# Motorized rotary indexing table, 300 mm

## Who needs it and why
Shops that mark, engrave or weld with a laser want to turn the work between passes without clamping it again. We sell through dealers, who fit the table to the customer's machine with hand tools.

## What it must do
- Carry 30 kg, placed centrally, on a round 300 mm top. It must survive the same load being set down on the rim.
- Turn endlessly both ways, at up to 60 rpm.
- Give 9 N m running and 17 N m holding.
- Make a quarter turn with the full load within 2.5 s.
- Move no more than 0.2° for each full motor step of 1.8°.
- Have less than 15 arcmin of free play.
- Turn by hand when the power is off.
- Index and dwell through a full shift.

## What it must fit
- **Laser bed:** at least four M6 bolts, reachable from above once the top is off.
- **Cabinet:** two-phase stepper driver, 24 V, 2.8 A a phase, with a four-pole GX16 connector.
- **Existing fixtures:** M6 threads on circles of 120, 170, 220 and 270 mm, 24 on each, and six on 72 mm.

## Limits
- 390 mm long, 330 mm wide and 165 mm high, motor included.
- 11 kg without controls.
- Indoors, in fine marking dust. No oil may reach the work.

## Making it
- 2,000 a year.
- We build gear units. We cut and grind straight and helical gears, and have to buy any other kind.
- Fitters must be able to change any gear or bearing setting at the bench, without heat or pullers.

---

**What the load asks for**

I treat the 30 kg as a disc as wide as the top. Its inertia is 0.5 × 30 × 0.15² = 0.34 kg m², and the top brings that to about 0.36. A quarter turn at 80°/s², half speeding up and half slowing down, takes 2 × √(90/80) = 2.1 s. That needs only 0.36 × 1.4 = 0.5 N m, so the ratings of 9 and 17 N m size the drive. The rim case sizes the bearings: 300 N at 150 mm is 45 N m of tilt.

The step limit asks for a ratio of at least 1.8/0.2 = 9. A high ratio costs speed, because a stepper on 24 V loses torque as it turns faster. At 10:1 the motor runs at 600 rpm for 60 rpm at the top, and a full step is 0.18°. Allowing 90% for the gearing, 17 N m of holding takes 17/(10 × 0.9) = 1.9 N m at the motor. A 76 mm long NEMA 23 gives that, and about 1 N m running.

**Getting the drive under the table**

An upright motor on the table's own axis would be simplest. But 76 mm of motor, a 12 mm top, a 12 mm base and 70 mm over a pair of ball bearings already make 170 mm, with no reducer. That breaks the 165 mm limit, so the motor lies down and the gearing turns the corner.

A single worm stage would turn it in one step. I would count on about 80% from it at these speeds, which leaves 1 × 10 × 0.8 = 8 N m running. A single 5:1 hypoid pair runs better but gives half the ratio. I choose a 5:1 hypoid pair, 8 to 40 teeth, behind a 2:1 helical pair, 23 to 46 teeth. We cut the helical gears. The hypoid set is bought as a lapped pair.

Laid out in a straight line, the reducer would reach 100 mm from the table axis, followed by a 60 mm bracket and the 76 mm motor. With 150 mm of top on the other side, that is 386 mm, only 4 mm under the limit, and the motor stands 86 mm out past the rim. So I fold the drive. The input shaft runs past the ring gear to the far end, the helical pair sits there under a cover, and the hypoid pinion points back toward the motor. The table is then 349 mm long. The input shaft lies 55 mm from the table axis, the sum of 45 mm helical centres and a 10 mm hypoid offset. Seen from above, it clears the 82 mm ring gear by 55 − 10 − 41 = 4 mm.

**Holding the top and the teeth**

The ring gear is keyed and pressed onto a hollow C45 shaft between two 6008 ball bearings, whose centres are 55 mm apart. The rim load puts 45/0.055 = 820 N on each, against a static rating of about 11 kN. A flanged C45 spindle drops into the hollow shaft with an 8 mm key, and an M8 screw pulls it down from below. At 16 N m that screw gives about 16/(0.2 × 0.008) = 10 kN. The shoulder bears on a ring from 13 to 17.4 mm in radius, so the joint begins to open at 10,000 × (17.4² + 13²)/(4 × 17.4) N mm = 68 N m, or about 60 N m toward the keyway that cuts the ring.

The tooth force on the ring gear is 17/0.0355 = 480 N. The pinion overhangs its bearings, so it gets two 30202 taper rollers back to back. Their load centres are 26 mm apart and the mesh stands 12 mm outside them, which puts 480 × 38/26 = 700 N on the front one, before the teeth's thrust and separating force.

The helical mesh carries 1.9/0.015 = 127 N and pushes 38 N along the input shaft. A wave washer presses on that shaft's floating 6002 bearing with 50 N, which outweighs the thrust. The 6203 at the far end is held between a shoulder and a circlip.

**Setting it without heat**

A lapped pair works only at its own mounting distances, and bearings vary in width. Four ground pieces take this up, in 0.01 mm grades. One shim under the pinion's cartridge sets its depth, and one under the lower output bearing sets the ring gear's height. A shim under the output cover preloads the ball bearings, and a spacer between the taper cones preloads those. None sits behind a press fit. The helical wheel slides off its key once its locknut is undone, and the rest is screws. The end cover's paper gasket only seals, so its squeeze moves no gear.

**Castings, plate and bar**

The housing has bores on three axes and dozens of screw holes. At 2,000 a year I die-cast it in A380 with four slides, which cores the bores and most of the holes and leaves walls of about 3.5 mm. Five faces and the seats are then machined. Both covers are die-cast too. The housing also carries foot slots, a blind seat, a dowel hole and two tapped holes that this table does not use.

The top is 12 mm 6061 plate. In steel it would weigh 6.7 kg instead of about 2.3 kg before drilling, and take the table to about 14 kg. The base is the same alloy, 160 by 180 by 12 mm. The motor bracket is sawn from a 6061 extrusion and milled. Its 60 mm length holds a 46 mm disc coupling rated at 3 N m, which has no play. The coupling is 34 mm across and passes through the bracket's 38 mm pilot bore with the motor.

**Oil, dust and leads**

Two lip seals run on the hollow shaft and one on the input shaft. An O-ring seals the output cover. Oil stands at mid-height, level with the side plug, so the upper output seal is above it and the lower one is under it. The four motor leads run in one sheath to a clip on the base's edge and end in the GX16 plug.

**Order of building**

The output shaft goes in with its bearings and gear, then its cover. The input shaft follows, then the pinion in its cartridge. The helical pair slides on in mesh, with its pinion warmed for that first fit. Contact and backlash are tried before the end cover closes. Seals, oil, spindle, bracket, base, motor and top come last. To bolt the table down, a dealer removes three M6 screws and lifts off the top.

**Against the brief**

The model that follows lacks one change named below, which holds up its release: a stronger motor, unless the buyer accepts 8.1 N m at 60 rpm. The release also waits for the test of the emergency stop and for the buyer's answer on a failed supply.

- **Top and fixture threads:** met, 300 mm across, with 24 M6 threads on each of the 120, 170, 220 and 270 mm circles and six on 72 mm.
- **30 kg, also on the rim:** the bearing and joint figures above cover the resting load; the shock of setting it down on the rim is to be tested.
- **Endless turning, 60 rpm:** met. Nothing stops the top either way, and the motor runs at 600 rpm.
- **9 N m running:** 1 × 10 × 0.9 = 9 N m at lower speeds, with nothing in hand for a stiff seal, so it is to be tested. At 60 rpm the motor falls to 0.9 N m and the top gets 8.1 N m, so it is missed there. I ask the buyer whether 8.1 N m will do at that speed; if not, we need a motor that still holds 1.9 N m and gives 9/(10 × 0.8) = 1.13 N m at 600 rpm, reckoned at 80% to cover a stiff seal. It may be up to 390 − 349 = 41 mm longer and 11 − 9.7 = 1.3 kg heavier, and must be tried on the cabinet's 24 V and 2.8 A, which may not yield that much.
- **17 N m holding:** met, 1.9 × 10 × 0.9 = 17.1 N m. The margin is thin, but friction in the gears helps to hold a standing table, and without any the motor alone holds 1.9 × 10 = 19 N m.
- **Quarter turn in 2.5 s:** 2.1 s by calculation, to be tested. The load looks like roughly 80 times the rotor's own inertia, which is why the ramp is gentle.
- **Step:** met, 0.18°. A quarter turn is 500 full steps, but 15° is 83⅓ and needs microstepping.
- **Free play:** met at nominal settings, (0.08/30 + 0.05/9)/5 rad = 5.7 arcmin in the teeth. If the spindle slips within the 0.02 mm beside its key, that adds 0.02/12.5 rad = 5.5 arcmin. Together that is 11.2 of the 15 arcmin allowed. The gears' runout comes on top, so the play is to be measured all the way round. Nothing takes the play up, so stations are approached from one side.
- **Turning by hand, full-shift duty:** to be tested.
- **Size and mass:** met, 349 by 300 by 146 mm and 9.7 kg with its oil.
- **Bed bolts:** met with four. The reducer, its end cover and the bracket hide the other four slots. A slot gives its bolt up to 24 mm of choice, in one direction only, and the end cover hides part of one. Two of the open slots run lengthwise and two across, so the table cannot slide once all four bolts are in.
- **Driver and plug:** met. The motor has two phases and takes 2.8 A a phase from the 24 V driver, and the plug is a four-pole GX16.
- **Dust and oil:** to be tested. Oil reaches the helical pair through the taper bearings and a gap of 33.5 − 31 = 2.5 mm beside the cartridge's flange, so its flow needs checking too.
- **Gear cutting and settings:** met. Of the gears, only the hypoid set is bought, and no setting needs heat or a puller.

There is no brake, so a top whose 24 V is simply cut coasts on, and the turning work could strike someone who reaches in. I therefore make it a condition of fitting, written in the dealer's instructions, that the cabinet's emergency stop first ramps the motor to a standstill in 1 s, and that a delayed safety relay cuts the 24 V after 1.5 s. The zero must then be set again. If the supply itself fails, the top still coasts. That stays open: I ask the buyer whether the machine's guard stays locked until the top stands still. If not, the cabinet needs a buffered supply that sets off the same ramp and outlasts it. Stopping from 60 rpm in 1 s takes 0.36 × 6.3 = 2.3 N m at the top, which the motor can give, but it is 360/80 = 4.5 times as steep as the working ramp; the stop is to be tested with the full load for lost steps, which would let the top coast.

design.py (build123d, millimetres) builds the pieces and their assembly, and ends with product, the parts list, where each made piece names the folder of its shop programs. Part 1 of 3:

FILE: design.py
"""Motorized rotary indexing table: 300 mm platter, 10:1 helical-hypoid reducer, NEMA 23 stepper."""
import functools
import math

from build123d import *


# ---- Layout: the platter axis is z, the motor lies toward -x, the oil plug faces -y
BASE_T = 12
HALF = 42.5  # half the reducer's width, which is its height here
MID = BASE_T + HALF  # height of the input and pinion shafts
INPUT_Y = 55  # motor and input shaft
PINION_Y = 10  # hypoid offset
TABLE_TOP = 146
POSE = -42.5

# ---- Screw holes, ISO metric
PITCH = {4: 0.7, 5: 0.8, 6: 1, 8: 1.25, 10: 1}  # the M10 is the plug's fine thread
TAP_DRILL = {4: 3.3, 5: 4.2, 6: 5, 8: 6.8, 10: 9}
CLEAR = {5: 5.5, 6: 6.6, 8: 9}
POINT = 140  # drill point
MOUTH = 0.3  # chamfer on a tapped hole
LEAD = 0.5  # lead-in on seats and shaft ends
NOSE_ANGLE = 25  # where a shaft's end opens a seal's lip, DIN 3760

# ---- Base plate
BASE_L, BASE_X, BASE_Y = 160, -3, 15  # side, and its middle
BASE_TAIL = 20  # added on the far side, so that its two slots lie clear of the reducer's feet
BASE_R, BASE_EDGE = 2, 0.5
SLOT_L, SLOT_W, SLOT_IN, SLOT_AT = 30, 6.6, 6, 50  # M6 bed bolts: in from the edge, and from the plate's middle
BASE_BORE = 44  # room for the spindle's washer
FOOT_PCD, FOOT_DEEP, FOOT_SINK_D, FOOT_SINK = 85, 15, 14, 8.2  # four M8 into the size 050 reducer's output face
CLIP_X, CLIP_DEEP = -10, 9  # M4 for the lead clip in the far edge

# ---- Platter
PLATTER_D, PLATTER_T, PLATTER_EDGE = 300, 12, 0.8
RINGS, RING_HOLES, HOLE_MOUTH = (120, 170, 220, 270), 24, 0.6  # M6 fixture holes
INNER_PCD, INNER_HOLES = 72, 6
RUN_OUT = 1.1  # each is counterbored from below, where the tap runs out
RECESS_D, RECESS_DEEP = 50, 4
FIX_PCD, FIX_SINK_D, FIX_SINK = 66, 11, 6  # three M6, as on an 80 mm lathe chuck
REGISTER_D, REGISTER_DEEP = 55, 3

# ---- Housing; its origin is on the platter axis, at the height of the input shaft
FRAME_X, END_X, FRAME_Y = -59, 57, (-56, 91)
PAD_X, PAD_Y, PAD_H = -60, (-60, 95), 17.5  # foot faces of a size 050 reducer
PAD_FROM, PAD_R, PAD_DRAFT = 26, 2, 8
FOOT_PITCH, FOOT_Z, FOOT_W, FOOT_DRAFT = 80, 35, 8.6, 4  # M8 foot slots, 80 x 70
FOOT_FAR_Y = 75
WAIST_IN, SLOPE_IN, SLOPE_X = 5.5, 3.5, -52.5  # the side panel and the top of its slope, in from the frame
LEDGE_Z, LEDGE_FALL = 18.5, 0.5
CORNER_X = -33  # where the slanted corner meets the side panel
STEP_X, STEP_IN = (46, 51), 3  # two steps up to the end flange
LUG_X, LUG_R, LUG_Z = 34, 5.2, 18  # bosses of the end cover's screws
BLEND, LUG_END = 0.9, 2
SEAM_AT, SEAM_W, SEAM_H = 0.72, 1, 0.2  # where two slides of the die meet, as a share of the slanted wall
FACE_X = -62.5  # input face
FACE_OUTLINE = ((-14.5, 31), (-6, 39.5), (56, 39.5), (84, 27))  # y, z of its upper half
FACE_HOLES, FACE_HOLES_DEEP = ((-1.5, 32.5), (-1.5, -32.5)), 10  # spare M6
FACE_PIN, FACE_PIN_D, FACE_PIN_DEEP = (-7, 25.5), 5, 7  # spare dowel hole
SPARE_Y, SPARE_BORES = 19, ((30, 9), (27, 13))  # spare blind seat beside the bracket: diameter, depth
DIMPLE_D, DIMPLE = 12, 0.8  # in its floor
PLUG_X, PLUG_Y, PLUG_BOSS_D, PLUG_DEEP = -24.5, -55, 17, 13
WINDOW = ((-49.5, -50), (-37, -50), (-49.5, -37))  # the nut pocket breaks through the ledge
STOCK = 0.5  # on the machined faces of the die castings
DRAFT, DEEP_DRAFT, CORE_DRAFT = 3, 2, 1.2  # to 25 deep, to 40, and beyond
CHAMBER_R, CHAMBER_FLOOR = 43, -15  # ring gear chamber
GALLERY, GALLERY_Z, GALLERY_R = ((-46, -30), (-14.5, -47.5)), 18, 5.5  # oil gallery: y and the x that it reaches on each side, half height, corners
TUNNEL_D, FUNNEL_X = 36.5, (-33, -36)  # the input shaft's way, which leads the near bearing into its seat
POCKET_R, POCKET_FOOT = 3, 1.5
# The casting is a thin shell: cells from above and below leave only a wall round each bore and screw, and ribs between them
WALL, CELL_DRAFT, BOSS_DRAFT = 3.5, 1.5, 1
DECK = GALLERY_Z + WALL
CELLS = ((-52, -1.5, -52, -16, DECK), (1.5, 53.5, -52, -16, DECK), (-56.5, -40, -31, -16, 26), (-56.5, 53.5, -12, 53.5, 2),  # x0, x1, y0, y1, floor
         (-56.5, -1.5, 56.5, 86.5, DECK), (1.5, 53.5, 56.5, 86.5, DECK), (-56.5, -38, 56.5, 82, 17), (34, 53.5, 56.5, 82, 16))
FAR_POCKETS = ((-56, -38, -13.5, 13.5), (-35, 31, -17, 17), (34, 53.5, -12.5, 12.5))  # x0, x1, z0, z1
FAR_POCKET_DEEP = 26
LID_BOSS_R, FOOT_BOSS_R, BOSS_WALL = 5.8, 7.5, 2
SPARE_RIB, BOSS_RIB = (13, 8, 8, -59, -36), (30.5, 18, 2, -53, -39)  # they tie the spare seat to the chamber, and two bosses together: y, z, core, x0, x1
LID_PIN_DEEP, FOOT_PIN_DEEP, PIN_STOCK = 20.5, 23, 0.15  # cored holes, and what the drill takes from them
LID_PIN_ROOT = (6.4, 6)  # the long pins' thicker root, which leaves a plain mouth above the thread
CORNER_WELL, BOSS_WELL = (-52.5, -52.5, 6.5, 13), (7.5, 60)  # x, y, diameter, depth; the second runs up into the output cover's longest boss
FACE_WELL, END_WELLS = (35.7, 10.5, 4.5, 16), ((-16, 25, 5, 13), (39, 23, 5, 13))  # y, z, diameter, depth, in both halves; bracket and end cover hide them

# ---- Covers
LID_PCD, LID_SCREWS, LID_T, LID_R, LID_LOBE_R, LID_DEEP = 100, 6, 5, 50, 6, 15.5
LID_SPIGOT_D, LID_SPIGOT, LID_HUB_D, LID_HUB = 88, 8, 77, 19.5
LID_PLAY, REGISTER_PLAY = 0.06, 0.04
LID_POCKET_R, LID_POCKET_W, LID_POCKET_ARC, LID_POCKET_DEEP = 37, 5, 47, 6.5
ORING_D, ORING_CORD, ORING_GROOVE_D, ORING_GROOVE_W = 84, 2, 84.8, 2.65
GASKET_T, GASKET_SQUEEZE = 0.5, 0.1  # gasket paper; it only seals, and no bearing's setting runs through it
CAP_T, CAP_DEEP = 4.5, 10.5
CAP_OUTLINE = ((-56, 29), (-33, 29), (-20, 41), (52, 41), (68, 29), (91, 29))  # y, z of the upper half
CAP_SCREWS = [(y, s * z) for y, z in ((-50, LUG_Z), (-33, 23.5), (-16, 35.5), (39, 35.5), (85, LUG_Z)) for s in (1, -1)]
CAP_PINS, PIN_D, PIN_L, PIN_DEEP = [(INPUT_Y, s * 29) for s in (1, -1)], 5, 12, 7
CAP_ROOMS, CAP_ROOM, CAP_WALL = (33.5, 21), 31.5, 3  # radii round wheel and pinion, depth, wall
CAP_RELIEF_D, CAP_RELIEFS = 26, (40, 35.5)  # room for the two shaft ends, and its depth

# ---- Bearings and seals (bore, outside, width)
OUT_BEARING, IN_BEARING, FAR_BEARING, MOTOR_BEARING = (40, 68, 15), (15, 32, 9), (17, 40, 12), (8, 22, 7)  # 6008, 6002, 6203, 608
TAPER, TAPER_CONE, TAPER_CUP = (15, 35, 11.75), 11, 10  # 30202
TAPER_ROLLER, TAPER_ROLLERS, TAPER_ANGLE, TAPER_LEAN, TAPER_APEX, TAPER_REACH = 4.7, 14, 13.13, 11.07, -58, 65.1
OUT_SEAL, IN_SEAL = (38, 62, 7), (14, 35, 7)  # their tracks are thinner than the bearings' seats, which are pressed on past them
OUT_NOSE, IN_NOSE = 1.6, 1  # a side, on the shaft ends that they pass
SEAL_DEEP, SEAL_STOP_D = 7.5, 58
TIGHT, SNUG = 0.01, 0.02  # shafts under bearings and gears, k6; the taper cups' seats, N7. The far bearing's seat is K7, the other ball bearings' a push fit, J7
UNDERCUT_W, UNDERCUT = 2, 0.25  # where a ground seat meets its shoulder
SHIM_T, SHIM_PLAY = 1, 0.2  # each shim is one ring, ground in grades 0.01 apart
SHIM_GRADES, SPACER_GRADES = (0.6, 1.4), (10.4, 11.2)  # least and greatest; they take up the bearings' play and their widths to ISO 492
CLIP_T, CLIP_GROOVE_D, CLIP_GROOVE_W = 1, 13.4, 1.1  # DIN 471 14 x 1
RING_T, RING_GROOVE_D, RING_GROOVE_W = 1.2, 33.7, 1.3  # DIN 472 32 x 1.2
FAR_RING_T, FAR_GROOVE_D, FAR_GROOVE_W = 1.75, 42.5, 1.85  # DIN 472 40 x 1.75
WAVE, WAVE_HIGH = (26.4, 31.6, 0.4), 1.6  # 3 high when free; its 50 N outweighs the helical stage's 38 N of thrust
NUT_D, NUT_T, NUT_THREAD, NUT_PROUD = 21, 7.6, 12, 1  # GUK 1, M12 x 1; the thread stands a pitch out of its nylon ring
NUT_RELIEF_D = 10.4  # DIN 76 undercut behind that thread, so that the nut runs up to the wheel

# ---- Output shaft, heights from the input shaft
LOW_SEAT = -32.5  # the housing's shoulder
LOW_BEARING = LOW_SEAT + SHIM_T
HOLLOW_Z, HOLLOW_BORE = (-42, 49.5), 25
COLLAR_D, GEAR_SEAT_D, GEAR_SEAT = 47, 42, (11, 23.5)  # the ring gear's hub lies behind its root cone, where the cutter runs out
HIGH_SEAT = GEAR_SEAT[1] + OUT_BEARING[2]  # the output cover's shoulder
LID_Z = HALF + SHIM_T  # and its flange
GEAR_KEY, SPINDLE_KEY, HELICAL_KEY = (6, 6, 10, 3.5, 2.8), (8, 7, 50, 4, 3.3), (5, 5, 10, 3, 2.3)  # DIN 6885: b, h, l, t1, t2
SPINDLE_KEY_Z = 12
FLANGE_D, FLANGE_T, NECK_D, NECK_R = 80, 12, 40, 3
SPINDLE_PLAY, SPINDLE_SHORT, SPINDLE_TAP = 0.03, 1, 20
WASHER_D, WASHER_T = 36, 6.35  # 1/4 inch plate; it bridges the bore under the screw's 10 kN

# ---- Gears
# The two meshes leave the platter (0.08 / 30 + 0.05 / 9) / 5 rad of play, which is 5.7 arcmin
MODULE, PRESSURE, BACKLASH = 1.25, 20, 0.04  # off each gear
PINION_TEETH, WHEEL_TEETH = 23, 46
HELIX = math.degrees(math.acos(MODULE * (PINION_TEETH + WHEEL_TEETH) / 2 / (INPUT_Y - PINION_Y)))
GEAR_HUB_D, GEAR_HUB = 24, 1  # the hubs close round the keyways
WHEEL_W, PINION_W = 10, 11.25
WHEEL_BORE, PINION_BORE = TAPER[0], 14
HYPOID_TEETH, CROWN_TEETH = 8, 40
CROWN_TOE, CROWN_HEEL, CROWN_BACK = 30, 41, 19.5
CROWN_SPIRAL, CROWN_FLANK, CROWN_CONE = 33, 22.5, 13  # spiral and pressure angle; rise of the pitch cone
CROWN_PITCH_Z, CROWN_TIP, CROWN_ROOT, CROWN_THIN = 9, 0.9, 2.1, 0.3
HYPOID_CLEAR, HYPOID_PLAY = 0.35, 0.025  # at the tips, and on each flank
HYPOID_X, HYPOID_COLLAR_D, HYPOID_LEAD = (28, 40.5), 19, -48

# ---- Pinion cartridge
# Its taper bearings stand back to back: their load centres are 26 apart, and the mesh overhangs by 12
CONE_X, CUP_GAP = 42.5, 9  # the front cone's back, and the shoulder between the cups
CARTRIDGE_D, CARTRIDGE_WAY_D, CARTRIDGE_PLAY = 42, 29, 0.02
CARTRIDGE_FLANGE_D, CARTRIDGE_T, CARTRIDGE_FLAT = 62, 5, 24  # the flat passes the helical pinion
CARTRIDGE_PCD, CARTRIDGE_ANGLES, CARTRIDGE_DEEP = 52, (70, 135), 9.5
CARTRIDGE_X = END_X + SHIM_T
CUP_X = (CONE_X + TAPER[2], CONE_X + TAPER[2] + CUP_GAP)  # the cups' backs
SPACER = (15.1, 20, CUP_GAP + 2 * (TAPER[2] - TAPER_CONE))  # between the cones, ground in grades 0.01 apart

# ---- Along the pinion and input shafts
WHEEL_X = CUP_X[1] + TAPER[2]
NUT_X, PINION_END = (WHEEL_X + wide + 2 * GEAR_HUB for wide in (WHEEL_W, PINION_W))
CAP_X = END_X + GASKET_T - GASKET_SQUEEZE
SEAL_X, NEAR_X, FAR_X = -59.5, -46.5, 39  # where the input seal and the two bearings begin
STUB_D, STUB_X, SHAFT_D, SHAFT_END = IN_SEAL[0], -86.5, 20, 91.5
CENTRE_D = 3.35  # 60 degree centres, for grinding

# ---- Motor bracket
BRACKET_W, BRACKET_H, BRACKET_L, BRACKET_T, BRACKET_R, BRACKET_EDGE = 58, 60, 60, 8, 3, 0.6
WEB_H, WEB_T, WINDOW_R = 29, 7, 1
WEB_R = 2.286  # the corner of a stock bull-nose mill
FLUTES, FLUTE_PITCH, FLUTE_W, FLUTE_DEEP, FLUTE_FROM = 19, 1.9, 1.2, 0.35, 11.8
BRACKET_PITCH, BRACKET_DEEP = 38, 14
SPIGOT, BRACKET_BORE, KEY_HOLE = 2.5, 26, 6  # spigot in the seal's bore, and access for a straight key
RELIEF_W, RELIEF_L, RELIEF_R = 53, 6, 2.5  # takes the webs' fillets from under the screw heads
MOTOR_X = FACE_X - BRACKET_L

# ---- Stepper motor, NEMA 23
MOTOR_W, MOTOR_L, MOTOR_R, MOTOR_FLANGE, MOTOR_BELL, MOTOR_CAP = 56.4, 76, 4, 5, 11, 11.5
MOTOR_PITCH, MOTOR_PILOT_D, MOTOR_PILOT = 47.14, 38.1, 1.6
MOTOR_SHAFT_D, MOTOR_SHAFT, MOTOR_FLAT = 8, 21, 15
NOTCH_AT, NOTCH_R, MOTOR_EYE = 18, 6, 11
TIE_AT, TIE_D = (25.5, 15.5), 3
OUTLET_W, OUTLET_H, OUTLET_L, OUTLET_IN = 20, 4.5, 16, 3  # the leads' lug, and how far it stands in from the back
LABEL_L, LABEL_W, LABEL_AT = 21, 30, -41
ROTOR_D, ROTOR_TEETH, AIR_GAP, POLES, POLE_W, SHOE_R, YOKE_R = 32, 50, 0.2, 8, 7, 18, 23.5
COIL_W, COIL_END, SOCKET_PITCH, WIRE_D = 13.5, 3, 2.5, 1.5

# ---- Double disc coupling
COUPLING_D, COUPLING_X, COUPLING_TURN = 34, -73, 42
HUB_L, DISC_GAP, CENTRE_L, DISC_BORE, DISC_PCD = 14, 3.5, 11, 16, 26
CLAMP_L, CLAMP_AT, CLAMP_SEAT, SLIT = 8.5, 11.5, 4, 1

# ---- Oil plug DIN 908 M10 x 1 and its bonded seal; lead clip and plug
PLUG_D, PLUG_L, PLUG_HEAD_D, PLUG_HEAD, PLUG_KEY = 10, 8, 14, 3, 5
BONDED_D, BONDED_T = 16, 1.5
SHEATH_D = 6.2  # the motor's four-core cable
LEAD_D, LEAD_CLIP_W, LEAD_CLIP_T, LEAD_CLIP_ARM = 6, 10, 1.2, 11
JACK_D, JACK_L = 19, 39  # GX16

ON_FLOOR, FLIP = (Align.CENTER, Align.CENTER, Align.MIN), Rot(180, 0, 0)
FOOT_HOLES = [(sx * FOOT_PCD / 8**0.5, sy * FOOT_PCD / 8**0.5) for sx in (1, -1) for sy in (1, -1)]


def tan(degrees):
    return math.tan(math.radians(degrees))


def polar(r, degrees):
    return r * math.cos(math.radians(degrees)), r * math.sin(math.radians(degrees))


def circle_of(d, count, start=0):
    return [polar(d / 2, start + 360 * k / count) for k in range(count)]


def square_of(pitch, x=0):
    return [(x + sx * pitch / 2, sy * pitch / 2) for sx in (1, -1) for sy in (1, -1)]


def both_halves(upper):
    return [*((y, -z) for y, z in upper), *reversed(upper)]


def facing(x, way=1):
    """A plane across x that looks along x or against it."""
    return Plane((x, 0, 0), x_dir=(0, way, 0), z_dir=(way, 0, 0))


def turned(*profile):
    """The solid of a half section (radius, z)."""
    with BuildPart() as solid:
        with BuildSketch(Plane.XZ):
            Polygon(*profile, align=None)
        revolve(axis=Axis.Z)
    return solid.part


def ring(bore, outside, width, edge=0):
    with BuildPart() as part:
        Cylinder(outside / 2, width, align=ON_FLOOR)
        Hole(bore / 2)
        if edge:
            chamfer(part.edges().filter_by(GeomType.CIRCLE), edge)
    return part.part


def drilled_depth(d, deep):
    return deep + 3 * PITCH[d]


def tapped_hole(d, deep):
    """Cutter for a blind thread below z = 0, with its mouth and the drill's point."""
    core, floor = TAP_DRILL[d] / 2, -drilled_depth(d, deep)
    return turned((0, 0), (d / 2 + MOUTH, 0), (d / 2, -MOUTH), (d / 2, -deep), (core, -deep), (core, floor), (0, floor - core / tan(POINT / 2)))


def stepped_bore(*steps, lead=LEAD):
    """Cutter for a bore below z = 0 through (diameter, depth) steps, with a lead-in."""
    profile, top = [(0, 0), (steps[0][0] / 2 + lead, 0)], lead
    for d, deep in steps:
        profile += [(d / 2, -top), (d / 2, -deep)]
        top = deep
    return turned(*profile, (0, -top))


def keyway(key):
    """Cutter for a shaft's keyway: its floor on z = 0, its length along x."""
    with BuildPart() as slot:
        with BuildSketch():
            SlotOverall(key[2], key[0])
        extrude(amount=key[1])
    return slot.part


def key_seat(key, d, z, side=1):
    """Where a key lies in a shaft of diameter d along z, on its +x or -x side."""
    return Plane((side * (d / 2 - key[3]), 0, z), x_dir=(0, 0, 1), z_dir=(side, 0, 0)).location


def drafted(outline, depth, draft, foot=0):
    """A core: the outline drawn in along its normal, with rounded edges at its tip."""
    with BuildPart() as core:
        extrude(outline, amount=depth, taper=draft)
        if foot:
            fillet(core.faces().sort_by(Axis((0, 0, 0), outline.normal_at()))[-1].edges(), foot)
    return core.part


# ======== Base plate and platter

BASE_W, BASE_MIDDLE, BASE_FAR = BASE_L + BASE_TAIL, (BASE_X, BASE_Y + BASE_TAIL / 2), BASE_Y + BASE_L / 2 + BASE_TAIL
SLOTS_ALONG_X = [(BASE_X + way * SLOT_AT, y) for way in (1, -1) for y in (BASE_FAR - BASE_W + SLOT_IN, BASE_FAR - SLOT_IN)]
SLOTS_ALONG_Y = [(BASE_X + side * (BASE_L / 2 - SLOT_IN), BASE_Y + way * SLOT_AT) for side in (1, -1) for way in (1, -1)]


def make_base_plate():
    with BuildPart() as base:
        with BuildSketch():
            with Locations(BASE_MIDDLE):
                RectangleRounded(BASE_L, BASE_W, BASE_R)
        extrude(amount=BASE_T)
        chamfer(base.edges().group_by(Axis.Z)[-1] + base.edges().group_by(Axis.Z)[0], BASE_EDGE)
        with BuildSketch():
            with Locations(*SLOTS_ALONG_X):
                SlotOverall(SLOT_L, SLOT_W)
            with Locations(*SLOTS_ALONG_Y):
                SlotOverall(SLOT_L, SLOT_W, rotation=90)
            Circle(BASE_BORE / 2)
        extrude(amount=BASE_T, mode=Mode.SUBTRACT)
        with Locations(-Plane.XY), Locations(*FOOT_HOLES):
            CounterBoreHole(CLEAR[8] / 2, FOOT_SINK_D / 2, FOOT_SINK)
        with Locations(Plane((CLIP_X, BASE_FAR, BASE_T / 2), z_dir=(0, 1, 0))):
            add(tapped_hole(4, CLIP_DEEP), mode=Mode.SUBTRACT)
    return base.part


FIX_HOLES = circle_of(FIX_PCD, 3, 90)
FIXTURE_HOLES, CENTRE_HOLES = [at for d in RINGS for at in circle_of(d, RING_HOLES)], circle_of(INNER_PCD, INNER_HOLES)


def make_platter():
    with BuildPart() as platter:
        Cylinder(PLATTER_D / 2, PLATTER_T, align=ON_FLOOR)
        chamfer(platter.edges().filter_by(GeomType.CIRCLE), PLATTER_EDGE)
        with Locations(-Plane.XY):
            add(stepped_bore((REGISTER_D, REGISTER_DEEP)), mode=Mode.SUBTRACT)
        with Locations((0, 0, PLATTER_T)):
            add(stepped_bore((RECESS_D, RECESS_DEEP), lead=MOUTH), mode=Mode.SUBTRACT)
            with Locations(*FIX_HOLES):
                CounterBoreHole(CLEAR[6] / 2, FIX_SINK_D / 2, FIX_SINK)
            with Locations(*FIXTURE_HOLES):
                CounterSinkHole(3, 3 + HOLE_MOUTH, counter_sink_angle=90)
            with Locations(*CENTRE_HOLES):
                CounterSinkHole(3, 3 + MOUTH, counter_sink_angle=90)
        with Locations(*FIXTURE_HOLES, *CENTRE_HOLES):
            Cylinder(CLEAR[6] / 2, RUN_OUT, align=ON_FLOOR, mode=Mode.SUBTRACT)
    return platter.part


# ======== Housing: a pressure die casting with four slides

LID_HOLES = circle_of(LID_PCD, LID_SCREWS, 180 / LID_SCREWS)
BRACKET_HOLES = square_of(BRACKET_PITCH, INPUT_Y)
CARTRIDGE_SCREWS = [polar(CARTRIDGE_PCD / 2, way * angle) for angle in CARTRIDGE_ANGLES for way in (1, -1)]
CARTRIDGE_HOLES = [(PINION_Y + y, z) for y, z in CARTRIDGE_SCREWS]
NEAR_SIDE = Plane((0, FRAME_Y[0], 0), x_dir=(1, 0, 0), z_dir=(0, -1, 0))
FAR_SIDE = Plane((0, FRAME_Y[1], 0), x_dir=(1, 0, 0), z_dir=(0, 1, 0))
CORNER = (Vector(SLOPE_X, FACE_OUTLINE[0][0]), Vector(CORNER_X, FRAME_Y[0] + WAIST_IN))  # the slanted wall, seen from above
SEAM = CORNER[0] + (CORNER[1] - CORNER[0]) * SEAM_AT
PLUG_PLANE = Plane((PLUG_X, PLUG_Y, 0), x_dir=(1, 0, 0), z_dir=(0, -1, 0))
CAST_HALF, CAST_END, CAST_FACE = HALF + STOCK, END_X + STOCK, FACE_X - STOCK


def on_end(y, z=0, x=END_X):
    return Plane((x, y, z), x_dir=(0, 1, 0), z_dir=(1, 0, 0))


def on_face(y, z=0, x=FACE_X):
    return Plane((x, y, z), x_dir=(0, -1, 0), z_dir=(-1, 0, 0))


def slope_section(slope):
    """The upper frame's sloping underside as (depth, z), from outside the frame to its inner edge."""
    return (-slope, 2 * (HALF - PAD_H) - LEDGE_Z - LEDGE_FALL), (slope, LEDGE_Z + LEDGE_FALL)


def side_recess():
    """Cutter for a side panel, below z = 0 of that side, with the steps and screw bosses at the end flange."""
    start = FRAME_X - PAD_R
    with BuildPart() as recess:
        with BuildSketch(facing(start)):
            Polygon(*[(z, -depth) for depth, z in both_halves((*slope_section(SLOPE_IN), (WAIST_IN, LEDGE_Z)))], align=None)
        extrude(amount=STEP_X[1] - start)
        with BuildSketch(Plane((STEP_X[0], 0, -STEP_IN), x_dir=(1, 0, 0), z_dir=(0, 0, -1))):
            Rectangle(END_X - STEP_X[0], 2 * LUG_Z, align=(Align.MIN, Align.CENTER))
        extrude(amount=WAIST_IN, mode=Mode.SUBTRACT)
        with BuildPart(mode=Mode.SUBTRACT) as lugs:
            with BuildSketch(facing(LUG_X)):
                with Locations((LUG_Z, -WAIST_IN), (-LUG_Z, -WAIST_IN)):
                    Circle(LUG_R)
            extrude(amount=END_X - LUG_X)
            fillet(lugs.edges().group_by(Axis.X)[0], LUG_END)
        fillet([e for e in recess.edges() if e.bounding_box().min.Z < 0 and e.bounding_box().max.X > FRAME_X], BLEND)
    return recess.part


def corner_recess():
    """Cutter for the slanted corner between the input face and the near panel."""
    along, reach = (CORNER[1] - CORNER[0]).normalized(), 30
    with BuildPart() as recess:
        with BuildSketch(Plane(CORNER[0] - along * reach, x_dir=(along.Y, -along.X, 0), z_dir=along)) as section:
            Polygon(*both_halves(((0, LEDGE_Z), (reach, LEDGE_Z + reach * tan(DRAFT)))), align=None)
            fillet(section.vertices().group_by(Axis.X)[0], POCKET_FOOT)
        extrude(amount=3 * reach)
        with BuildSketch(Plane.XZ):
            Polygon(*both_halves([(FRAME_X + depth, z) for depth, z in slope_section(SLOPE_X - FRAME_X)]), align=None)
        extrude(amount=-PAD_Y[0])
        split(bisect_by=Plane.XZ.offset(-CORNER[0].Y - BLEND))
    return recess.part


def foot_pads():
    """The raised feet at the corners."""
    low = HALF - PAD_H + MOUTH
    with BuildPart() as pads:
        for side, ways in ((NEAR_SIDE, (1, -1)), (FAR_SIDE, (1, -1)), (Plane((FRAME_X, 0, 0), x_dir=(0, 1, 0), z_dir=(-1, 0, 0)), (-1,))):
            with BuildSketch(side.offset(-PAD_R)):
                with Locations(*[(u * (PAD_FROM + HALF / 2), v * (low + HALF / 2)) for u in ways for v in (1, -1)]):
                    RectangleRounded(HALF, HALF, POCKET_FOOT)
            extrude(amount=4 * PAD_R, taper=PAD_DRAFT)
        with BuildSketch() as outline:
            with Locations((PAD_X, PAD_Y[0] - STOCK)):
                Rectangle(CAST_END - PAD_X, PAD_Y[1] - PAD_Y[0] + STOCK, align=Align.MIN)
            fillet(outline.vertices().group_by(Axis.X)[0], PAD_R + STOCK / 2)
        extrude(amount=CAST_HALF, both=True, mode=Mode.INTERSECT)
    return pads.part


def plug_boss():
    panel = PLUG_Y - FRAME_Y[0] - WAIST_IN
    root = PLUG_BOSS_D / 2 - panel * tan(PAD_DRAFT)
    with BuildPart() as boss:
        with BuildSketch(Plane.XZ) as section:
            Polygon((0, panel - SLOPE_IN), (root + BLEND + MOUTH, panel - SLOPE_IN), (root + BLEND, panel + BLEND / 3), (root, panel + BLEND), (PLUG_BOSS_D / 2, STOCK), (0, STOCK), align=None)
            fillet(section.vertices().sort_by(Axis.X)[3], BLEND)
        revolve(axis=Axis.Z)
    return boss.part


@functools.cache
def housing_skin():
    """The outside as cast, with stock on the faces that are milled."""
    with BuildPart() as skin:
        with BuildSketch() as frame:
            with Locations((FRAME_X, FRAME_Y[0])):
                Rectangle(CAST_END - FRAME_X, FRAME_Y[1] - FRAME_Y[0], align=Align.MIN)
            fillet(frame.vertices().group_by(Axis.X)[0], PAD_R)
        extrude(amount=CAST_HALF, both=True)
        with Locations(NEAR_SIDE, FAR_SIDE):
            add(side_recess(), mode=Mode.SUBTRACT)
        add(corner_recess(), mode=Mode.SUBTRACT)
        with BuildSketch(Plane(SEAM, x_dir=CORNER[0] - CORNER[1], z_dir=(0, 0, 1))):  # the seam that the slides leave
            Polygon((-SEAM_W, -SEAM_H), (SEAM_W, -SEAM_H), (0, SEAM_H), align=None)
        extrude(amount=LEDGE_Z + SEAM_H, both=True)
        add(foot_pads())
        with BuildSketch(facing(CAST_FACE)) as face:  # the input boss
            Polygon(*both_halves(FACE_OUTLINE), align=None)
            fillet(face.vertices(), POCKET_FOOT)
        extrude(amount=-CHAMBER_R - CAST_FACE, taper=-DRAFT)
        on_frame = skin.edges().filter_by_position(Axis.X, FRAME_X - 0.01, FRAME_X + 0.01).filter_by_position(Axis.Y, FACE_OUTLINE[0][0] - 0.5, FACE_OUTLINE[-1][0] + 1)
        fillet([e for e in on_frame if HALF - PAD_H + 1 < abs(e.center().Z) < HALF - 1], POCKET_FOOT)
        boss = plug_boss()
        with Locations(PLUG_PLANE):
            add(boss)
    return skin.part


def sleeve(y, *profile):
    """The wall round a bore along x, from its outside as (radius, x)."""
    return on_end(y, x=0) * turned((0, profile[0][1]), *profile, (0, profile[-1][1]))


def boss_on_rib(y, z, d, start, end):
    """The wall round a hole along x, on a rib that stands on the middle plane."""
    r = d / 2 + BOSS_WALL
    with BuildSketch() as outline:
        with Locations(((start + end) / 2, y)):
            SlotOverall(end - start, 2 * (r + z * tan(BOSS_DRAFT)))
    return drafted(outline.sketch.face(), z + r, BOSS_DRAFT, r - LEAD)


def input_sleeve():
    way, far = TUNNEL_D / 2 + WALL, FAR_BEARING[1] / 2 + WALL + LEAD
    return sleeve(INPUT_Y, (way - 1, CAST_FACE), (way - 1, FUNNEL_X[0]), (way, FAR_X - 2 * WALL), (far, FAR_X - WALL), (far, CAST_END))


def walls(way):
    """What the cells leave standing in the top (way = 1) or the underside (-1); both are drawn as the top."""
    rise = CAST_HALF * tan(BOSS_DRAFT)
    drum, hub, floor = LID_SPIGOT_D / 2 + WALL - 1 + rise, OUT_BEARING[1] / 2 + WALL, WALL - CHAMBER_FLOOR
    spare, spare_end = SPARE_BORES[0][0] / 2 + WALL - LEAD, FACE_X + SPARE_BORES[1][1] + WALL
    shapes = [input_sleeve(), sleeve(PINION_Y, *((CARTRIDGE_D / 2 + WALL, x) for x in (CROWN_TOE - WALL, CAST_END))), sleeve(SPARE_Y, (spare, CAST_FACE), (spare, spare_end - WALL), (spare - WALL, spare_end - LEAD), (WALL, spare_end))]
    for holes, d, deep in ((CAP_SCREWS, 5, drilled_depth(5, CAP_DEEP)), (CARTRIDGE_HOLES, 5, drilled_depth(5, CARTRIDGE_DEEP)), (CAP_PINS, PIN_D, PIN_DEEP + 1)):
        shapes += [boss_on_rib(y, z, d, END_X - deep - WALL, END_X + 2 * d) for y, z in holes if z > 0]
    shapes += [boss_on_rib(y, z, 6, FACE_X - 2 * 6, FACE_X + drilled_depth(6, BRACKET_DEEP) + WALL) for y, z in BRACKET_HOLES if z > 0]
    shapes.append(boss_on_rib(*SPARE_RIB))
    if way > 0:
        shapes.append(boss_on_rib(*BOSS_RIB))
        outside, r, bosses = ((drum, 0), (drum - rise, CAST_HALF)), LID_BOSS_R, LID_HOLES
    else:
        outside, r, bosses = ((drum - 1, 0), (drum - 1.5, floor - POCKET_FOOT), (drum - 1.5 - POCKET_FOOT, floor), (hub + POCKET_FOOT + LEAD, floor), (hub + LEAD, floor + POCKET_FOOT), (hub, CAST_HALF)), FOOT_BOSS_R, FOOT_HOLES
    boss = turned((0, 0), (r + rise, 0), (r, CAST_HALF), (0, CAST_HALF))
    return [turned((0, 0), *outside, (0, CAST_HALF)), *(Pos(*at) * boss for at in bosses), *shapes]


def cells(way):
    """The cores that hollow the top or the underside."""
    top, standing = Plane.XY.offset(CAST_HALF), walls(way)
    with BuildPart() as cores:
        add([plain_pocket(top, limits, CAST_HALF - floor, CELL_DRAFT) for *limits, floor in CELLS])
        for wall in standing:
            add(wall, mode=Mode.SUBTRACT)
    return (cores.part if way > 0 else cores.part.mirror(Plane.XY)).solids()


def foot_slots():
    """Cores for the open bolt slots in the upper feet."""
    wide = FOOT_W / 2 + (CAST_HALF - FOOT_Z) * tan(FOOT_DRAFT)
    near, far = PAD_Y[0] + FOOT_W / 2, PAD_Y[1] - FOOT_W / 2
    places = [Plane((s * FOOT_PITCH / 2, y, 0), x_dir=(1, 0, 0), z_dir=(0, -1, 0)) for s in (1, -1) for y in (near, far)]
    places += [on_end(y, x=x) for x, y in ((PAD_X + FOOT_W / 2, -FOOT_PITCH / 2), (END_X - FOOT_W / 2, -FOOT_PITCH / 2), (END_X - FOOT_W / 2, FOOT_FAR_Y))]
    with BuildPart() as slots:
        with BuildSketch(*places):
            with BuildLine():
                arc = CenterArc((0, FOOT_Z), FOOT_W / 2, 180 + FOOT_DRAFT, 180 - 2 * FOOT_DRAFT)
                Polyline(arc @ 1, (wide, CAST_HALF), (-wide, CAST_HALF), arc @ 0)
            make_face()
        extrude(amount=FOOT_W / 2 + 2, both=True)
    return slots.part


def cast_bore(*steps, draft=DEEP_DRAFT, foot=0):
    """Core for a bore that is machined to (diameter, depth) steps; the last step stays as cast."""
    profile, top = [(0, STOCK)], STOCK
    for k, (d, deep) in enumerate(steps):
        left = STOCK if k < len(steps) - 1 else 0
        r, floor = d / 2 - left, left - deep
        profile += [(r, top), (r - (top - floor) * tan(draft), floor)]
        top = floor
    core = turned(*profile, (0, top))
    return core.fillet(foot, core.edges().group_by(Axis.Z)[0]) if foot else core


def core_pin(d, deep, draft=DEEP_DRAFT):
    """A round-nosed pin below z = 0."""
    tip = d / 2 - (deep + STOCK) * tan(draft)
    with BuildPart() as pin:
        add(turned((0, STOCK), (d / 2, STOCK), (tip, -deep), (0, -deep)))
        fillet(pin.edges().group_by(Axis.Z)[0], tip / 2)
    return pin.part


def thread_pins(d, deep, planes):
    """The cores in holes that are then drilled and tapped."""
    pin = core_pin(TAP_DRILL[d] - 2 * PIN_STOCK, deep, CELL_DRAFT)
    return [plane * pin for plane in planes]


def plain_pocket(side, limits, deep, draft):
    u0, u1, v0, v1 = limits
    with BuildSketch() as outline:
        with Locations((u0, -v1)):
            RectangleRounded(u1 - u0, v1 - v0, POCKET_R, align=Align.MIN)
    return side.location * FLIP * drafted(outline.sketch.face(), deep, draft, POCKET_FOOT)


@functools.cache
def open_cores(way):
    """The feet's slots and the window in the ledge, in the upper (way = 1) or the lower (-1) half of the die."""
    with BuildPart() as cores:
        add(foot_slots())
        with BuildSketch(Plane.XY.offset(HALF - PAD_H)) as window:
            Polygon(*WINDOW, align=None)
            fillet(window.vertices(), POCKET_FOOT)
        extrude(amount=LEDGE_Z - 1 - HALF + PAD_H, taper=DRAFT)
    return (cores.part if way > 0 else mirror(cores.part, Plane.XY, mode=Mode.PRIVATE)).solids()


@functools.cache
def upright_cores(way):
    """What else that half takes out of the skin; the last core is the one on the output axis."""
    cores = [*cells(way), Plane((*CORNER_WELL[:2], way * HALF), z_dir=(0, 0, way)) * core_pin(*CORNER_WELL[2:])]
    if way > 0:
        seat = OUT_BEARING[1] / 2 - STOCK
        floor = CHAMBER_R - (CAST_HALF - CHAMBER_FLOOR) * tan(CORE_DRAFT)
        with BuildPart() as chamber:
            add(turned((0, CAST_HALF), (CHAMBER_R, CAST_HALF), (floor, CHAMBER_FLOOR), (seat, CHAMBER_FLOOR), (seat - BLEND, LOW_SEAT + STOCK), (0, LOW_SEAT + STOCK)))
            rims = chamber.edges().filter_by(GeomType.CIRCLE).sort_by(SortBy.RADIUS)
            fillet([rims[0], rims[-2]], POCKET_FOOT)
        pin = core_pin(*LID_PIN_ROOT) + thread_pins(5, LID_PIN_DEEP, [Pos()])
        return [*cores, *(Pos(*at, HALF) * pin for at in LID_HOLES), chamber.part]
    underside = -Plane.XY.offset(-HALF)
    return [*cores, Pos(*LID_HOLES[2]) * underside.location * core_pin(*BOSS_WELL, BOSS_DRAFT), *thread_pins(8, FOOT_PIN_DEEP, [underside * Pos(*at) for at in FOOT_HOLES]), underside * cast_bore((OUT_SEAL[1], SEAL_DEEP), (SEAL_STOP_D, HALF + LOW_SEAT + 2 * STOCK))]


def gallery():
    """Core for the oil gallery, which runs in from the end face."""
    (y0, x0), (y1, x1) = GALLERY
    with BuildPart() as core:
        with BuildSketch(on_face((y0 + y1) / 2, x=CAST_END)):
            RectangleRounded(y1 - y0, 2 * GALLERY_Z, GALLERY_R)
        extrude(amount=END_X - FACE_X, taper=CORE_DRAFT)
        split(bisect_by=Plane((x0, y0, 0), z_dir=(y1 - y0, x0 - x1, 0)))
        fillet(core.faces().sort_by(Axis.X)[0].edges(), POCKET_FOOT)
    return core.part


CARTRIDGE_BORE, FAR_BORE = (CARTRIDGE_D, END_X - CROWN_TOE), (FAR_BEARING[1] - TIGHT, END_X - FAR_X)  # diameter, depth
SEAL_BORE, NEAR_BORE = (IN_SEAL[1], SEAL_X + IN_SEAL[2] - FACE_X), (IN_BEARING[1], FUNNEL_X[0] - FACE_X)
RING_GROOVE_X, FAR_GROOVE_X = NEAR_X - WAVE_HIGH - RING_GROOVE_W, FAR_X + FAR_BEARING[2]
FUNNEL_D = IN_BEARING[1] - 4 * STOCK


def tunnel():
    """Core for the far bearing's seat and the input shaft's way; z is the housing's x."""
    seat, shoulder, way = FAR_BEARING[1] / 2 - STOCK, FAR_X + STOCK, TUNNEL_D / 2
    return turned((0, CAST_END), (seat, CAST_END), (seat - (CAST_END - shoulder) * tan(DEEP_DRAFT), shoulder), (way, shoulder),
                  (way - (shoulder - FUNNEL_X[0]) * tan(CORE_DRAFT), FUNNEL_X[0]), (FUNNEL_D / 2 - LEAD, FUNNEL_X[1]), (0, FUNNEL_X[1]))


@functools.cache
def slide_cores(way):
    """What the slide at the end face ("+X"), the input face ("-X"), the far side ("+Y") or the near side ("-Y") takes out of the skin."""
    if way == "+X":
        return [gallery(), on_end(PINION_Y) * cast_bore((CARTRIDGE_D - 2 * STOCK, CARTRIDGE_BORE[1]), draft=CELL_DRAFT), on_end(INPUT_Y, x=0) * tunnel(),
                *(on_end(y, s * z) * core_pin(d, deep) for y, z, d, deep in END_WELLS for s in (1, -1)), *thread_pins(5, PIN_DEEP, [on_end(*at) for at in CAP_PINS]),
                *thread_pins(5, CAP_DEEP + 1, [on_end(*at) for at in CAP_SCREWS]), *thread_pins(5, CARTRIDGE_DEEP + 1, [on_end(*at) for at in CARTRIDGE_HOLES])]
    if way == "-X":
        return [on_face(INPUT_Y) * cast_bore(SEAL_BORE, (IN_BEARING[1] - 2 * STOCK, FUNNEL_X[1] - FACE_X)), on_face(SPARE_Y) * cast_bore(*SPARE_BORES, foot=LEAD),
                on_face(SPARE_Y, x=FACE_X + SPARE_BORES[1][1]) * cast_bore((DIMPLE_D, DIMPLE)), *(on_face(FACE_WELL[0], s * FACE_WELL[1]) * core_pin(*FACE_WELL[2:]) for s in (1, -1)),
                *thread_pins(6, BRACKET_DEEP + 2, [on_face(*at) for at in BRACKET_HOLES])]
    if way == "-Y":
        return thread_pins(PLUG_D, PLUG_L, [PLUG_PLANE])
    return [plain_pocket(FAR_SIDE, limits, FAR_POCKET_DEEP, DEEP_DRAFT) - input_sleeve() for limits in FAR_POCKETS]


@functools.cache
def housing_casting():
    cores = [core for way in (1, -1) for core in (*open_cores(way), *upright_cores(way))] + [core for way in ("+X", "-X", "+Y", "-Y") for core in slide_cores(way)]
    with BuildPart() as casting:
        add(housing_skin())
        add(cores, mode=Mode.SUBTRACT)
    return casting.part


def make_housing():
    with BuildPart() as housing:
        add(housing_casting())
        with Locations((FACE_X, PAD_Y[0], -HALF)):  # the five milled faces
            Box(END_X - FACE_X, PAD_Y[1] - PAD_Y[0] + STOCK, 2 * HALF, align=Align.MIN, mode=Mode.INTERSECT)
        with Locations((0, 0, HALF)):
            add(stepped_bore((LID_SPIGOT_D, LID_SPIGOT), lead=2 * LEAD), mode=Mode.SUBTRACT)
            with Locations(*LID_HOLES):
                add(tapped_hole(5, LID_DEEP), mode=Mode.SUBTRACT)
        with Locations((0, 0, CHAMBER_FLOOR)):
            add(stepped_bore((OUT_BEARING[1], CHAMBER_FLOOR - LOW_SEAT)), mode=Mode.SUBTRACT)
        with Locations(-Plane.XY.offset(-HALF)):
            add(stepped_bore((OUT_SEAL[1], SEAL_DEEP)), mode=Mode.SUBTRACT)
            with Locations(*FOOT_HOLES):
                add(tapped_hole(8, FOOT_DEEP), mode=Mode.SUBTRACT)
        for y, bore in ((PINION_Y, CARTRIDGE_BORE), (INPUT_Y, FAR_BORE)):
            with Locations(on_end(y)):
                add(stepped_bore(bore), mode=Mode.SUBTRACT)
        with Locations(*[on_end(*at) for at in CARTRIDGE_HOLES]):
            add(tapped_hole(5, CARTRIDGE_DEEP), mode=Mode.SUBTRACT)
        with Locations(*[on_end(*at) for at in CAP_SCREWS]):
            add(tapped_hole(5, CAP_DEEP), mode=Mode.SUBTRACT)
        with Locations(*[on_end(*at) for at in CAP_PINS]):
            add(stepped_bore((PIN_D, PIN_DEEP + 1), lead=MOUTH), mode=Mode.SUBTRACT)
        with Locations(on_face(INPUT_Y)):
            add(stepped_bore(SEAL_BORE, NEAR_BORE), mode=Mode.SUBTRACT)
        for x, d, wide in ((RING_GROOVE_X, RING_GROOVE_D, RING_GROOVE_W), (FAR_GROOVE_X, FAR_GROOVE_D, FAR_GROOVE_W)):
            with Locations(on_end(INPUT_Y, x=x)):
                Cylinder(d / 2, wide, align=ON_FLOOR, mode=Mode.SUBTRACT)
        with Locations(on_face(SPARE_Y)):
            add(stepped_bore(SPARE_BORES[0]), mode=Mode.SUBTRACT)
        with Locations(*[on_face(*at) for at in BRACKET_HOLES]):
            add(tapped_hole(6, BRACKET_DEEP), mode=Mode.SUBTRACT)
        with Locations(*[on_face(*at) for at in FACE_HOLES]):
            add(tapped_hole(6, FACE_HOLES_DEEP), mode=Mode.SUBTRACT)
        with Locations(on_face(*FACE_PIN)):
            add(stepped_bore((FACE_PIN_D, FACE_PIN_DEEP), lead=MOUTH), mode=Mode.SUBTRACT)
        with Locations(PLUG_PLANE):
            Cylinder(PLUG_BOSS_D / 2 + 1, 2 * STOCK, align=ON_FLOOR, mode=Mode.SUBTRACT)
            add(tapped_hole(PLUG_D, PLUG_DEEP), mode=Mode.SUBTRACT)
    return housing.part


# ======== Covers and gasket

LID_SEAT = HIGH_SEAT - LID_Z  # the cover's origin is under its flange
LID_GROOVE = -(LID_SPIGOT + SHIM_T + ORING_GROOVE_W) / 2


def lid_outline():
    with BuildSketch() as outline:
        with Locations(Rot(0, 0, 180 / LID_SCREWS)):
            Circle(LID_R)
        with PolarLocations(LID_PCD / 2, LID_SCREWS, 180 + 180 / LID_SCREWS), Locations(Rot(0, 0, 180)):
            Circle(LID_LOBE_R)
        fillet(outline.vertices(), POCKET_R)
    return outline.face()


@functools.cache
def output_cover_skin():
    flange, spigot, hub = Pos(0, 0, -STOCK) * lid_outline(), LID_SPIGOT_D / 2 + STOCK, LID_HUB_D / 2
    with BuildPart() as skin:
        extrude(flange, amount=LID_T + STOCK, taper=DRAFT)
        fillet(skin.edges().group_by(Axis.Z)[-1], BLEND)
        with BuildSketch(Plane.XZ) as section:
            Polygon((0, 0), (spigot + STOCK, 0), (spigot, -LID_SPIGOT), (hub + (LID_HUB - LID_SPIGOT) * tan(DRAFT), -LID_SPIGOT), (hub, -LID_HUB), (0, -LID_HUB), align=None)
            fillet(section.vertices().sort_by(Axis.X)[3], POCKET_FOOT)
        revolve(axis=Axis.Z)
    return skin.part


def output_cover_cores():
    """The bearing's core from below; the seal's and a ring of pockets from above."""
    bearing = cast_bore((OUT_BEARING[1], LID_HUB + LID_SEAT), (SEAL_STOP_D, LID_HUB + LID_T - SEAL_DEEP + 2 * STOCK))
    seal = cast_bore((OUT_SEAL[1] - 2 * STOCK, SEAL_DEEP - STOCK))
    with BuildSketch(Plane.XY.offset(LID_T)) as outline:
        SlotArc(CenterArc((0, 0), LID_POCKET_R, -LID_POCKET_ARC / 2, LID_POCKET_ARC, mode=Mode.PRIVATE), LID_POCKET_W)
    hollow = drafted(-outline.sketch.face(), LID_POCKET_DEEP, DRAFT, BLEND)
    return -Plane.XY.offset(-LID_HUB) * bearing, Pos(0, 0, LID_T) * seal, *(at * hollow for at in PolarLocations(0, LID_SCREWS))


def make_output_cover():
    cores, spigot = output_cover_cores(), (LID_SPIGOT_D - LID_PLAY) / 2
    with BuildPart() as cover:
        add(output_cover_skin())
        add(cores, mode=Mode.SUBTRACT)
        with BuildSketch(Plane.XZ):  # flange face, spigot and O-ring groove
            Polygon((spigot, 0), (spigot, LEAD - LID_SPIGOT), (spigot - 2 * LEAD, -LID_SPIGOT - LEAD), (2 * LID_R, -LID_SPIGOT - LEAD), (2 * LID_R, 0), align=None)
            with Locations((ORING_GROOVE_D / 2, LID_GROOVE)):
                Rectangle(2 * ORING_CORD, ORING_GROOVE_W, align=Align.MIN)
        revolve(axis=Axis.Z, mode=Mode.SUBTRACT)
        with Locations(-Plane.XY.offset(-LID_HUB)):
            add(stepped_bore((OUT_BEARING[1], LID_HUB + LID_SEAT)), mode=Mode.SUBTRACT)
        with Locations((0, 0, LID_T)):
            add(stepped_bore((OUT_SEAL[1], SEAL_DEEP)), mode=Mode.SUBTRACT)
        with Locations(*LID_HOLES):
            Hole(CLEAR[5] / 2)
    return cover.part


def make_cover_shim():
    """Under the output cover's flange; it sets the output bearings' preload."""
    outline = lid_outline()
    with BuildPart() as shim:
        extrude(outline, amount=SHIM_T)
        Hole(LID_SPIGOT_D / 2 + SHIM_PLAY)
        with Locations(*LID_HOLES):
            Hole(CLEAR[5] / 2)
    return shim.part


def make_output_shim():
    """Under the lower output bearing; it sets the ring gear's height."""
    return ring(SEAL_STOP_D, OUT_BEARING[1] - 2 * SHIM_PLAY, SHIM_T)


SHAFT_YS = (PINION_Y, INPUT_Y)


def round_both_gears(grow=0):
    """The outline that wraps the helical wheel and its pinion."""
    big, small = (r + grow for r in CAP_ROOMS)
    touch = math.degrees(math.acos((big - small) / (INPUT_Y - PINION_Y)))
    with BuildSketch() as outline:
        with BuildLine():
            wheel = CenterArc((PINION_Y, 0), big, touch, 360 - 2 * touch)
            pinion = CenterArc((INPUT_Y, 0), small, -touch, 2 * touch)
            Line(wheel @ 1, pinion @ 0)
            Line(pinion @ 1, wheel @ 0)
        make_face()
    return outline.face()


def cap_outline():
    with BuildSketch() as outline:
        Polygon(*both_halves(CAP_OUTLINE), align=None)
        fillet(outline.vertices(), POCKET_R)
    return outline.face()


@functools.cache
def end_cover_skin():
    flange, dome = Pos(0, 0, -STOCK) * cap_outline(), Pos(0, 0, CAP_T) * round_both_gears(CAP_WALL)
    top, hub = CAP_ROOM + CAP_WALL, CAP_RELIEF_D / 2 + CAP_WALL
    with BuildPart() as skin:
        extrude(flange, amount=CAP_T + STOCK, taper=DRAFT)
        extrude(dome, amount=top - CAP_T, taper=DEEP_DRAFT)
        fillet(skin.edges().group_by(Axis.Z)[-1], POCKET_R)
        fillet(skin.faces().filter_by(Plane.XY).sort_by(Axis.Z)[1].edges(), BLEND)
        for y, deep in zip(SHAFT_YS, CAP_RELIEFS):
            high = deep + CAP_WALL
            with Locations((y, 0, top)):
                Cone(hub, hub - (high - top) * tan(DRAFT), high - top, align=ON_FLOOR)
            fillet(skin.edges().filter_by(GeomType.CIRCLE).filter_by_position(Axis.Z, high - 0.1, high + 0.1), POCKET_FOOT)
        fillet([wire.edge() for wire in skin.faces().filter_by(Plane.XY).sort_by(Axis.Z)[2].inner_wires()], BLEND)
    return skin.part

@functools.cache
def end_cover_core():
    room = drafted(Pos(0, 0, -STOCK) * round_both_gears(), CAP_ROOM + STOCK, DEEP_DRAFT, BLEND)
    reliefs = [drafted(Pos(y, 0, CAP_ROOM) * Circle(CAP_RELIEF_D / 2).face(), deep - CAP_ROOM, DRAFT, BLEND) for y, deep in zip(SHAFT_YS, CAP_RELIEFS)]
    with BuildPart() as core:
        add([room, *reliefs])
    return core.part


def make_end_cover():
    skin, core = end_cover_skin(), end_cover_core()
    with BuildPart() as cover:
        add(skin)
        add(core, mode=Mode.SUBTRACT)
        split(bisect_by=Plane.XY)
        with Locations(*CAP_SCREWS):
            Hole(CLEAR[5] / 2)
        with Locations(*CAP_PINS):
            Hole((PIN_D + 2 * TIGHT) / 2)
    return cover.part


def make_end_gasket():
    outline, room = cap_outline(), round_both_gears()
    with BuildPart() as gasket:
        with BuildSketch():
            add(outline)
            add(room, mode=Mode.SUBTRACT)
            with Locations((GALLERY[0][0], -GALLERY_Z)):
                RectangleRounded(-GALLERY[0][0], 2 * GALLERY_Z, GALLERY_R, align=Align.MIN, mode=Mode.SUBTRACT)
            with Locations(*CAP_SCREWS, *CAP_PINS):
                Circle(CLEAR[5] / 2, mode=Mode.SUBTRACT)
        extrude(amount=GASKET_T)
    return gasket.part


# ======== Pinion cartridge: z runs along the pinion shaft, from the face that lies on the shim

CUP_SEAT_D, CUP_Z = TAPER[1] - SNUG, [x - CARTRIDGE_X for x in CUP_X]
CARTRIDGE_Z = (CUP_Z[0] - TAPER_CUP, CUP_Z[1] + TAPER_CUP)
CARTRIDGE_STEPS = ((CARTRIDGE_D - CARTRIDGE_PLAY, 0), (CARTRIDGE_FLANGE_D, CARTRIDGE_T), (CARTRIDGE_D, CARTRIDGE_Z[1]))
CARTRIDGE_GROOVES = ((CARTRIDGE_D - 2 * UNDERCUT, -UNDERCUT_W, UNDERCUT_W),)


def make_pinion_cartridge():
    grooves = groove_cutters(CARTRIDGE_GROOVES)
    with BuildPart() as cartridge:
        add(turned(*shaft_outline(CARTRIDGE_Z[0], CARTRIDGE_STEPS)))
        add(grooves, mode=Mode.SUBTRACT)
        Hole(CARTRIDGE_WAY_D / 2)
        with Locations(-Plane.XY.offset(CARTRIDGE_Z[0]), Plane.XY.offset(CARTRIDGE_Z[1])):
            add(stepped_bore((CUP_SEAT_D, TAPER_CUP)), mode=Mode.SUBTRACT)
        with Locations(*CARTRIDGE_SCREWS):
            Hole(CLEAR[5] / 2)
        split(bisect_by=Plane.YZ.offset(CARTRIDGE_FLAT), keep=Keep.BOTTOM)
    return cartridge.part


def make_pinion_shim():
    """Under the cartridge's flange; it sets the pinion's depth."""
    with BuildPart() as shim:
        add(ring(CARTRIDGE_D + 2 * SHIM_PLAY, CARTRIDGE_FLANGE_D, SHIM_T))
        with Locations(*CARTRIDGE_SCREWS):
            Hole(CLEAR[5] / 2)
        split(bisect_by=Plane.YZ.offset(CARTRIDGE_FLAT), keep=Keep.BOTTOM)
    return shim.part


def make_pinion_spacer():
    """The locknut draws the cones solid against it, so its length sets their preload."""
    return ring(*SPACER)


# ======== Shafts: each is a list of (diameter, z at which that step ends)

HOLLOW_STEPS = ((OUT_SEAL[0], LOW_BEARING - 3 * LEAD), (OUT_BEARING[0] + TIGHT, LOW_BEARING + OUT_BEARING[2]), (COLLAR_D, GEAR_SEAT[0]),
                (GEAR_SEAT_D + 4 * TIGHT, GEAR_SEAT[1] - LEAD), (OUT_BEARING[0] + TIGHT, HIGH_SEAT + 3 * LEAD), (OUT_SEAL[0], HOLLOW_Z[1]))
INPUT_STEPS = ((STUB_D - 2 * TIGHT, NEAR_X - 2 * LEAD), (IN_BEARING[0] + TIGHT, NEAR_X + IN_BEARING[2]), (SHAFT_D, FAR_X),
               (FAR_BEARING[0] + TIGHT, FAR_GROOVE_X + 2 * LEAD), (FAR_BEARING[0] - SHIM_PLAY, WHEEL_X), (PINION_BORE + TIGHT, SHAFT_END))
FLANGE_Z = TABLE_TOP - PLATTER_T - MID
SPINDLE_Z = HOLLOW_Z[0] + SPINDLE_SHORT
SPINDLE_STEPS = ((HOLLOW_BORE - SPINDLE_PLAY, HOLLOW_Z[1]), (NECK_D, FLANGE_Z - FLANGE_T), (FLANGE_D, FLANGE_Z), (REGISTER_D - SPINDLE_PLAY, FLANGE_Z + REGISTER_DEEP - LEAD))
HOLLOW_GROOVES = ((HOLLOW_STEPS[1][0] - 2 * UNDERCUT, HOLLOW_STEPS[1][1] - UNDERCUT_W, UNDERCUT_W), (HOLLOW_STEPS[3][0] - 2 * UNDERCUT, GEAR_SEAT[0], UNDERCUT_W))  # diameter, from, width
INPUT_GROOVES = ((CLIP_GROOVE_D, PINION_END, CLIP_GROOVE_W),
                 *((d - 2 * UNDERCUT, x, UNDERCUT_W) for d, x in ((IN_BEARING[0], INPUT_STEPS[1][1] - UNDERCUT_W), (FAR_BEARING[0], FAR_X), (PINION_BORE, WHEEL_X))))
SPINDLE_GROOVES = ((HOLLOW_BORE - 2 * UNDERCUT, HOLLOW_Z[1] - UNDERCUT_W, UNDERCUT_W),)
GEAR_KEY_SEAT = key_seat(GEAR_KEY, GEAR_SEAT_D, sum(GEAR_SEAT) / 2, -1)
SPINDLE_KEY_SEAT = key_seat(SPINDLE_KEY, HOLLOW_BORE, SPINDLE_KEY_Z)
WHEEL_KEY_SEAT = key_seat(HELICAL_KEY, WHEEL_BORE, (WHEEL_X + NUT_X) / 2)
PINION_KEY_SEAT = key_seat(HELICAL_KEY, PINION_BORE, (WHEEL_X + PINION_END) / 2)


def shaft_outline(start, steps, noses=(0, 0)):
    """(radius, z) along a stepped shaft, with a lead-in on each outer corner, or a long nose on an end that enters a seal."""
    radii, points = [0, *(d / 2 for d, _ in steps), 0], []
    for before, after, z in zip(radii, radii[1:], [start, *(z for _, z in steps)]):
        step = abs(after - before)
        if step < 2.5 * LEAD:  # a low step is all lead-in
            points += [(before, z), (after, z + step)] if after > before else [(before, z - step), (after, z)]
        else:
            points += [(before, z), (after - LEAD, z), (after, z + LEAD)] if after > before else [(before, z - LEAD), (before - LEAD, z), (after, z)]
    for way, nose, r, z in zip((1, -1), noses, (radii[1], radii[-2]), (start, steps[-1][1])):
        if nose:
            face = 1 if way > 0 else -2
            points[face], points[face + way] = (r - nose, z), (r, z + way * nose / tan(NOSE_ANGLE))
    return points


HOLLOW_OUTLINE = shaft_outline(HOLLOW_Z[0], HOLLOW_STEPS, (OUT_NOSE, OUT_NOSE))
INPUT_OUTLINE = shaft_outline(STUB_X, INPUT_STEPS, (IN_NOSE, 0))


def groove_cutters(grooves):
    return [Pos(0, 0, z) * ring(d, d + 4, wide) for d, z, wide in grooves]


def hub_keyway(key, bore, long):
    """Cutter for a broached keyway on the +x side of a bore."""
    with BuildPart() as slot:
        Box(bore / 2 + key[4], key[0] + 2 * TIGHT, long, align=(Align.MIN, Align.CENTER, Align.CENTER))
    return slot.part


def make_hollow_shaft():
    grooves = groove_cutters(HOLLOW_GROOVES)
    with BuildPart() as shaft:
        add(turned(*HOLLOW_OUTLINE))
        add(grooves, mode=Mode.SUBTRACT)
        with Locations(-Plane.XY.offset(HOLLOW_Z[0]), Plane.XY.offset(HOLLOW_Z[1])):
            add(stepped_bore((HOLLOW_BORE, HOLLOW_Z[1])), mode=Mode.SUBTRACT)
        add(hub_keyway(SPINDLE_KEY, HOLLOW_BORE, 3 * HOLLOW_Z[1]), mode=Mode.SUBTRACT)
        with Locations(GEAR_KEY_SEAT):
            add(keyway(GEAR_KEY), mode=Mode.SUBTRACT)
    return shaft.part


def make_input_shaft():
    grooves = groove_cutters(INPUT_GROOVES)
    with BuildPart() as shaft:
        add(turned(*INPUT_OUTLINE))
        add(grooves, mode=Mode.SUBTRACT)
        with Locations(Plane.XY.offset(STUB_X), -Plane.XY.offset(SHAFT_END)):
            Cone(CENTRE_D / 2, 0, CENTRE_D / 2 / tan(30), align=ON_FLOOR, mode=Mode.SUBTRACT)
        with Locations(PINION_KEY_SEAT):
            add(keyway(HELICAL_KEY), mode=Mode.SUBTRACT)
    return shaft.part
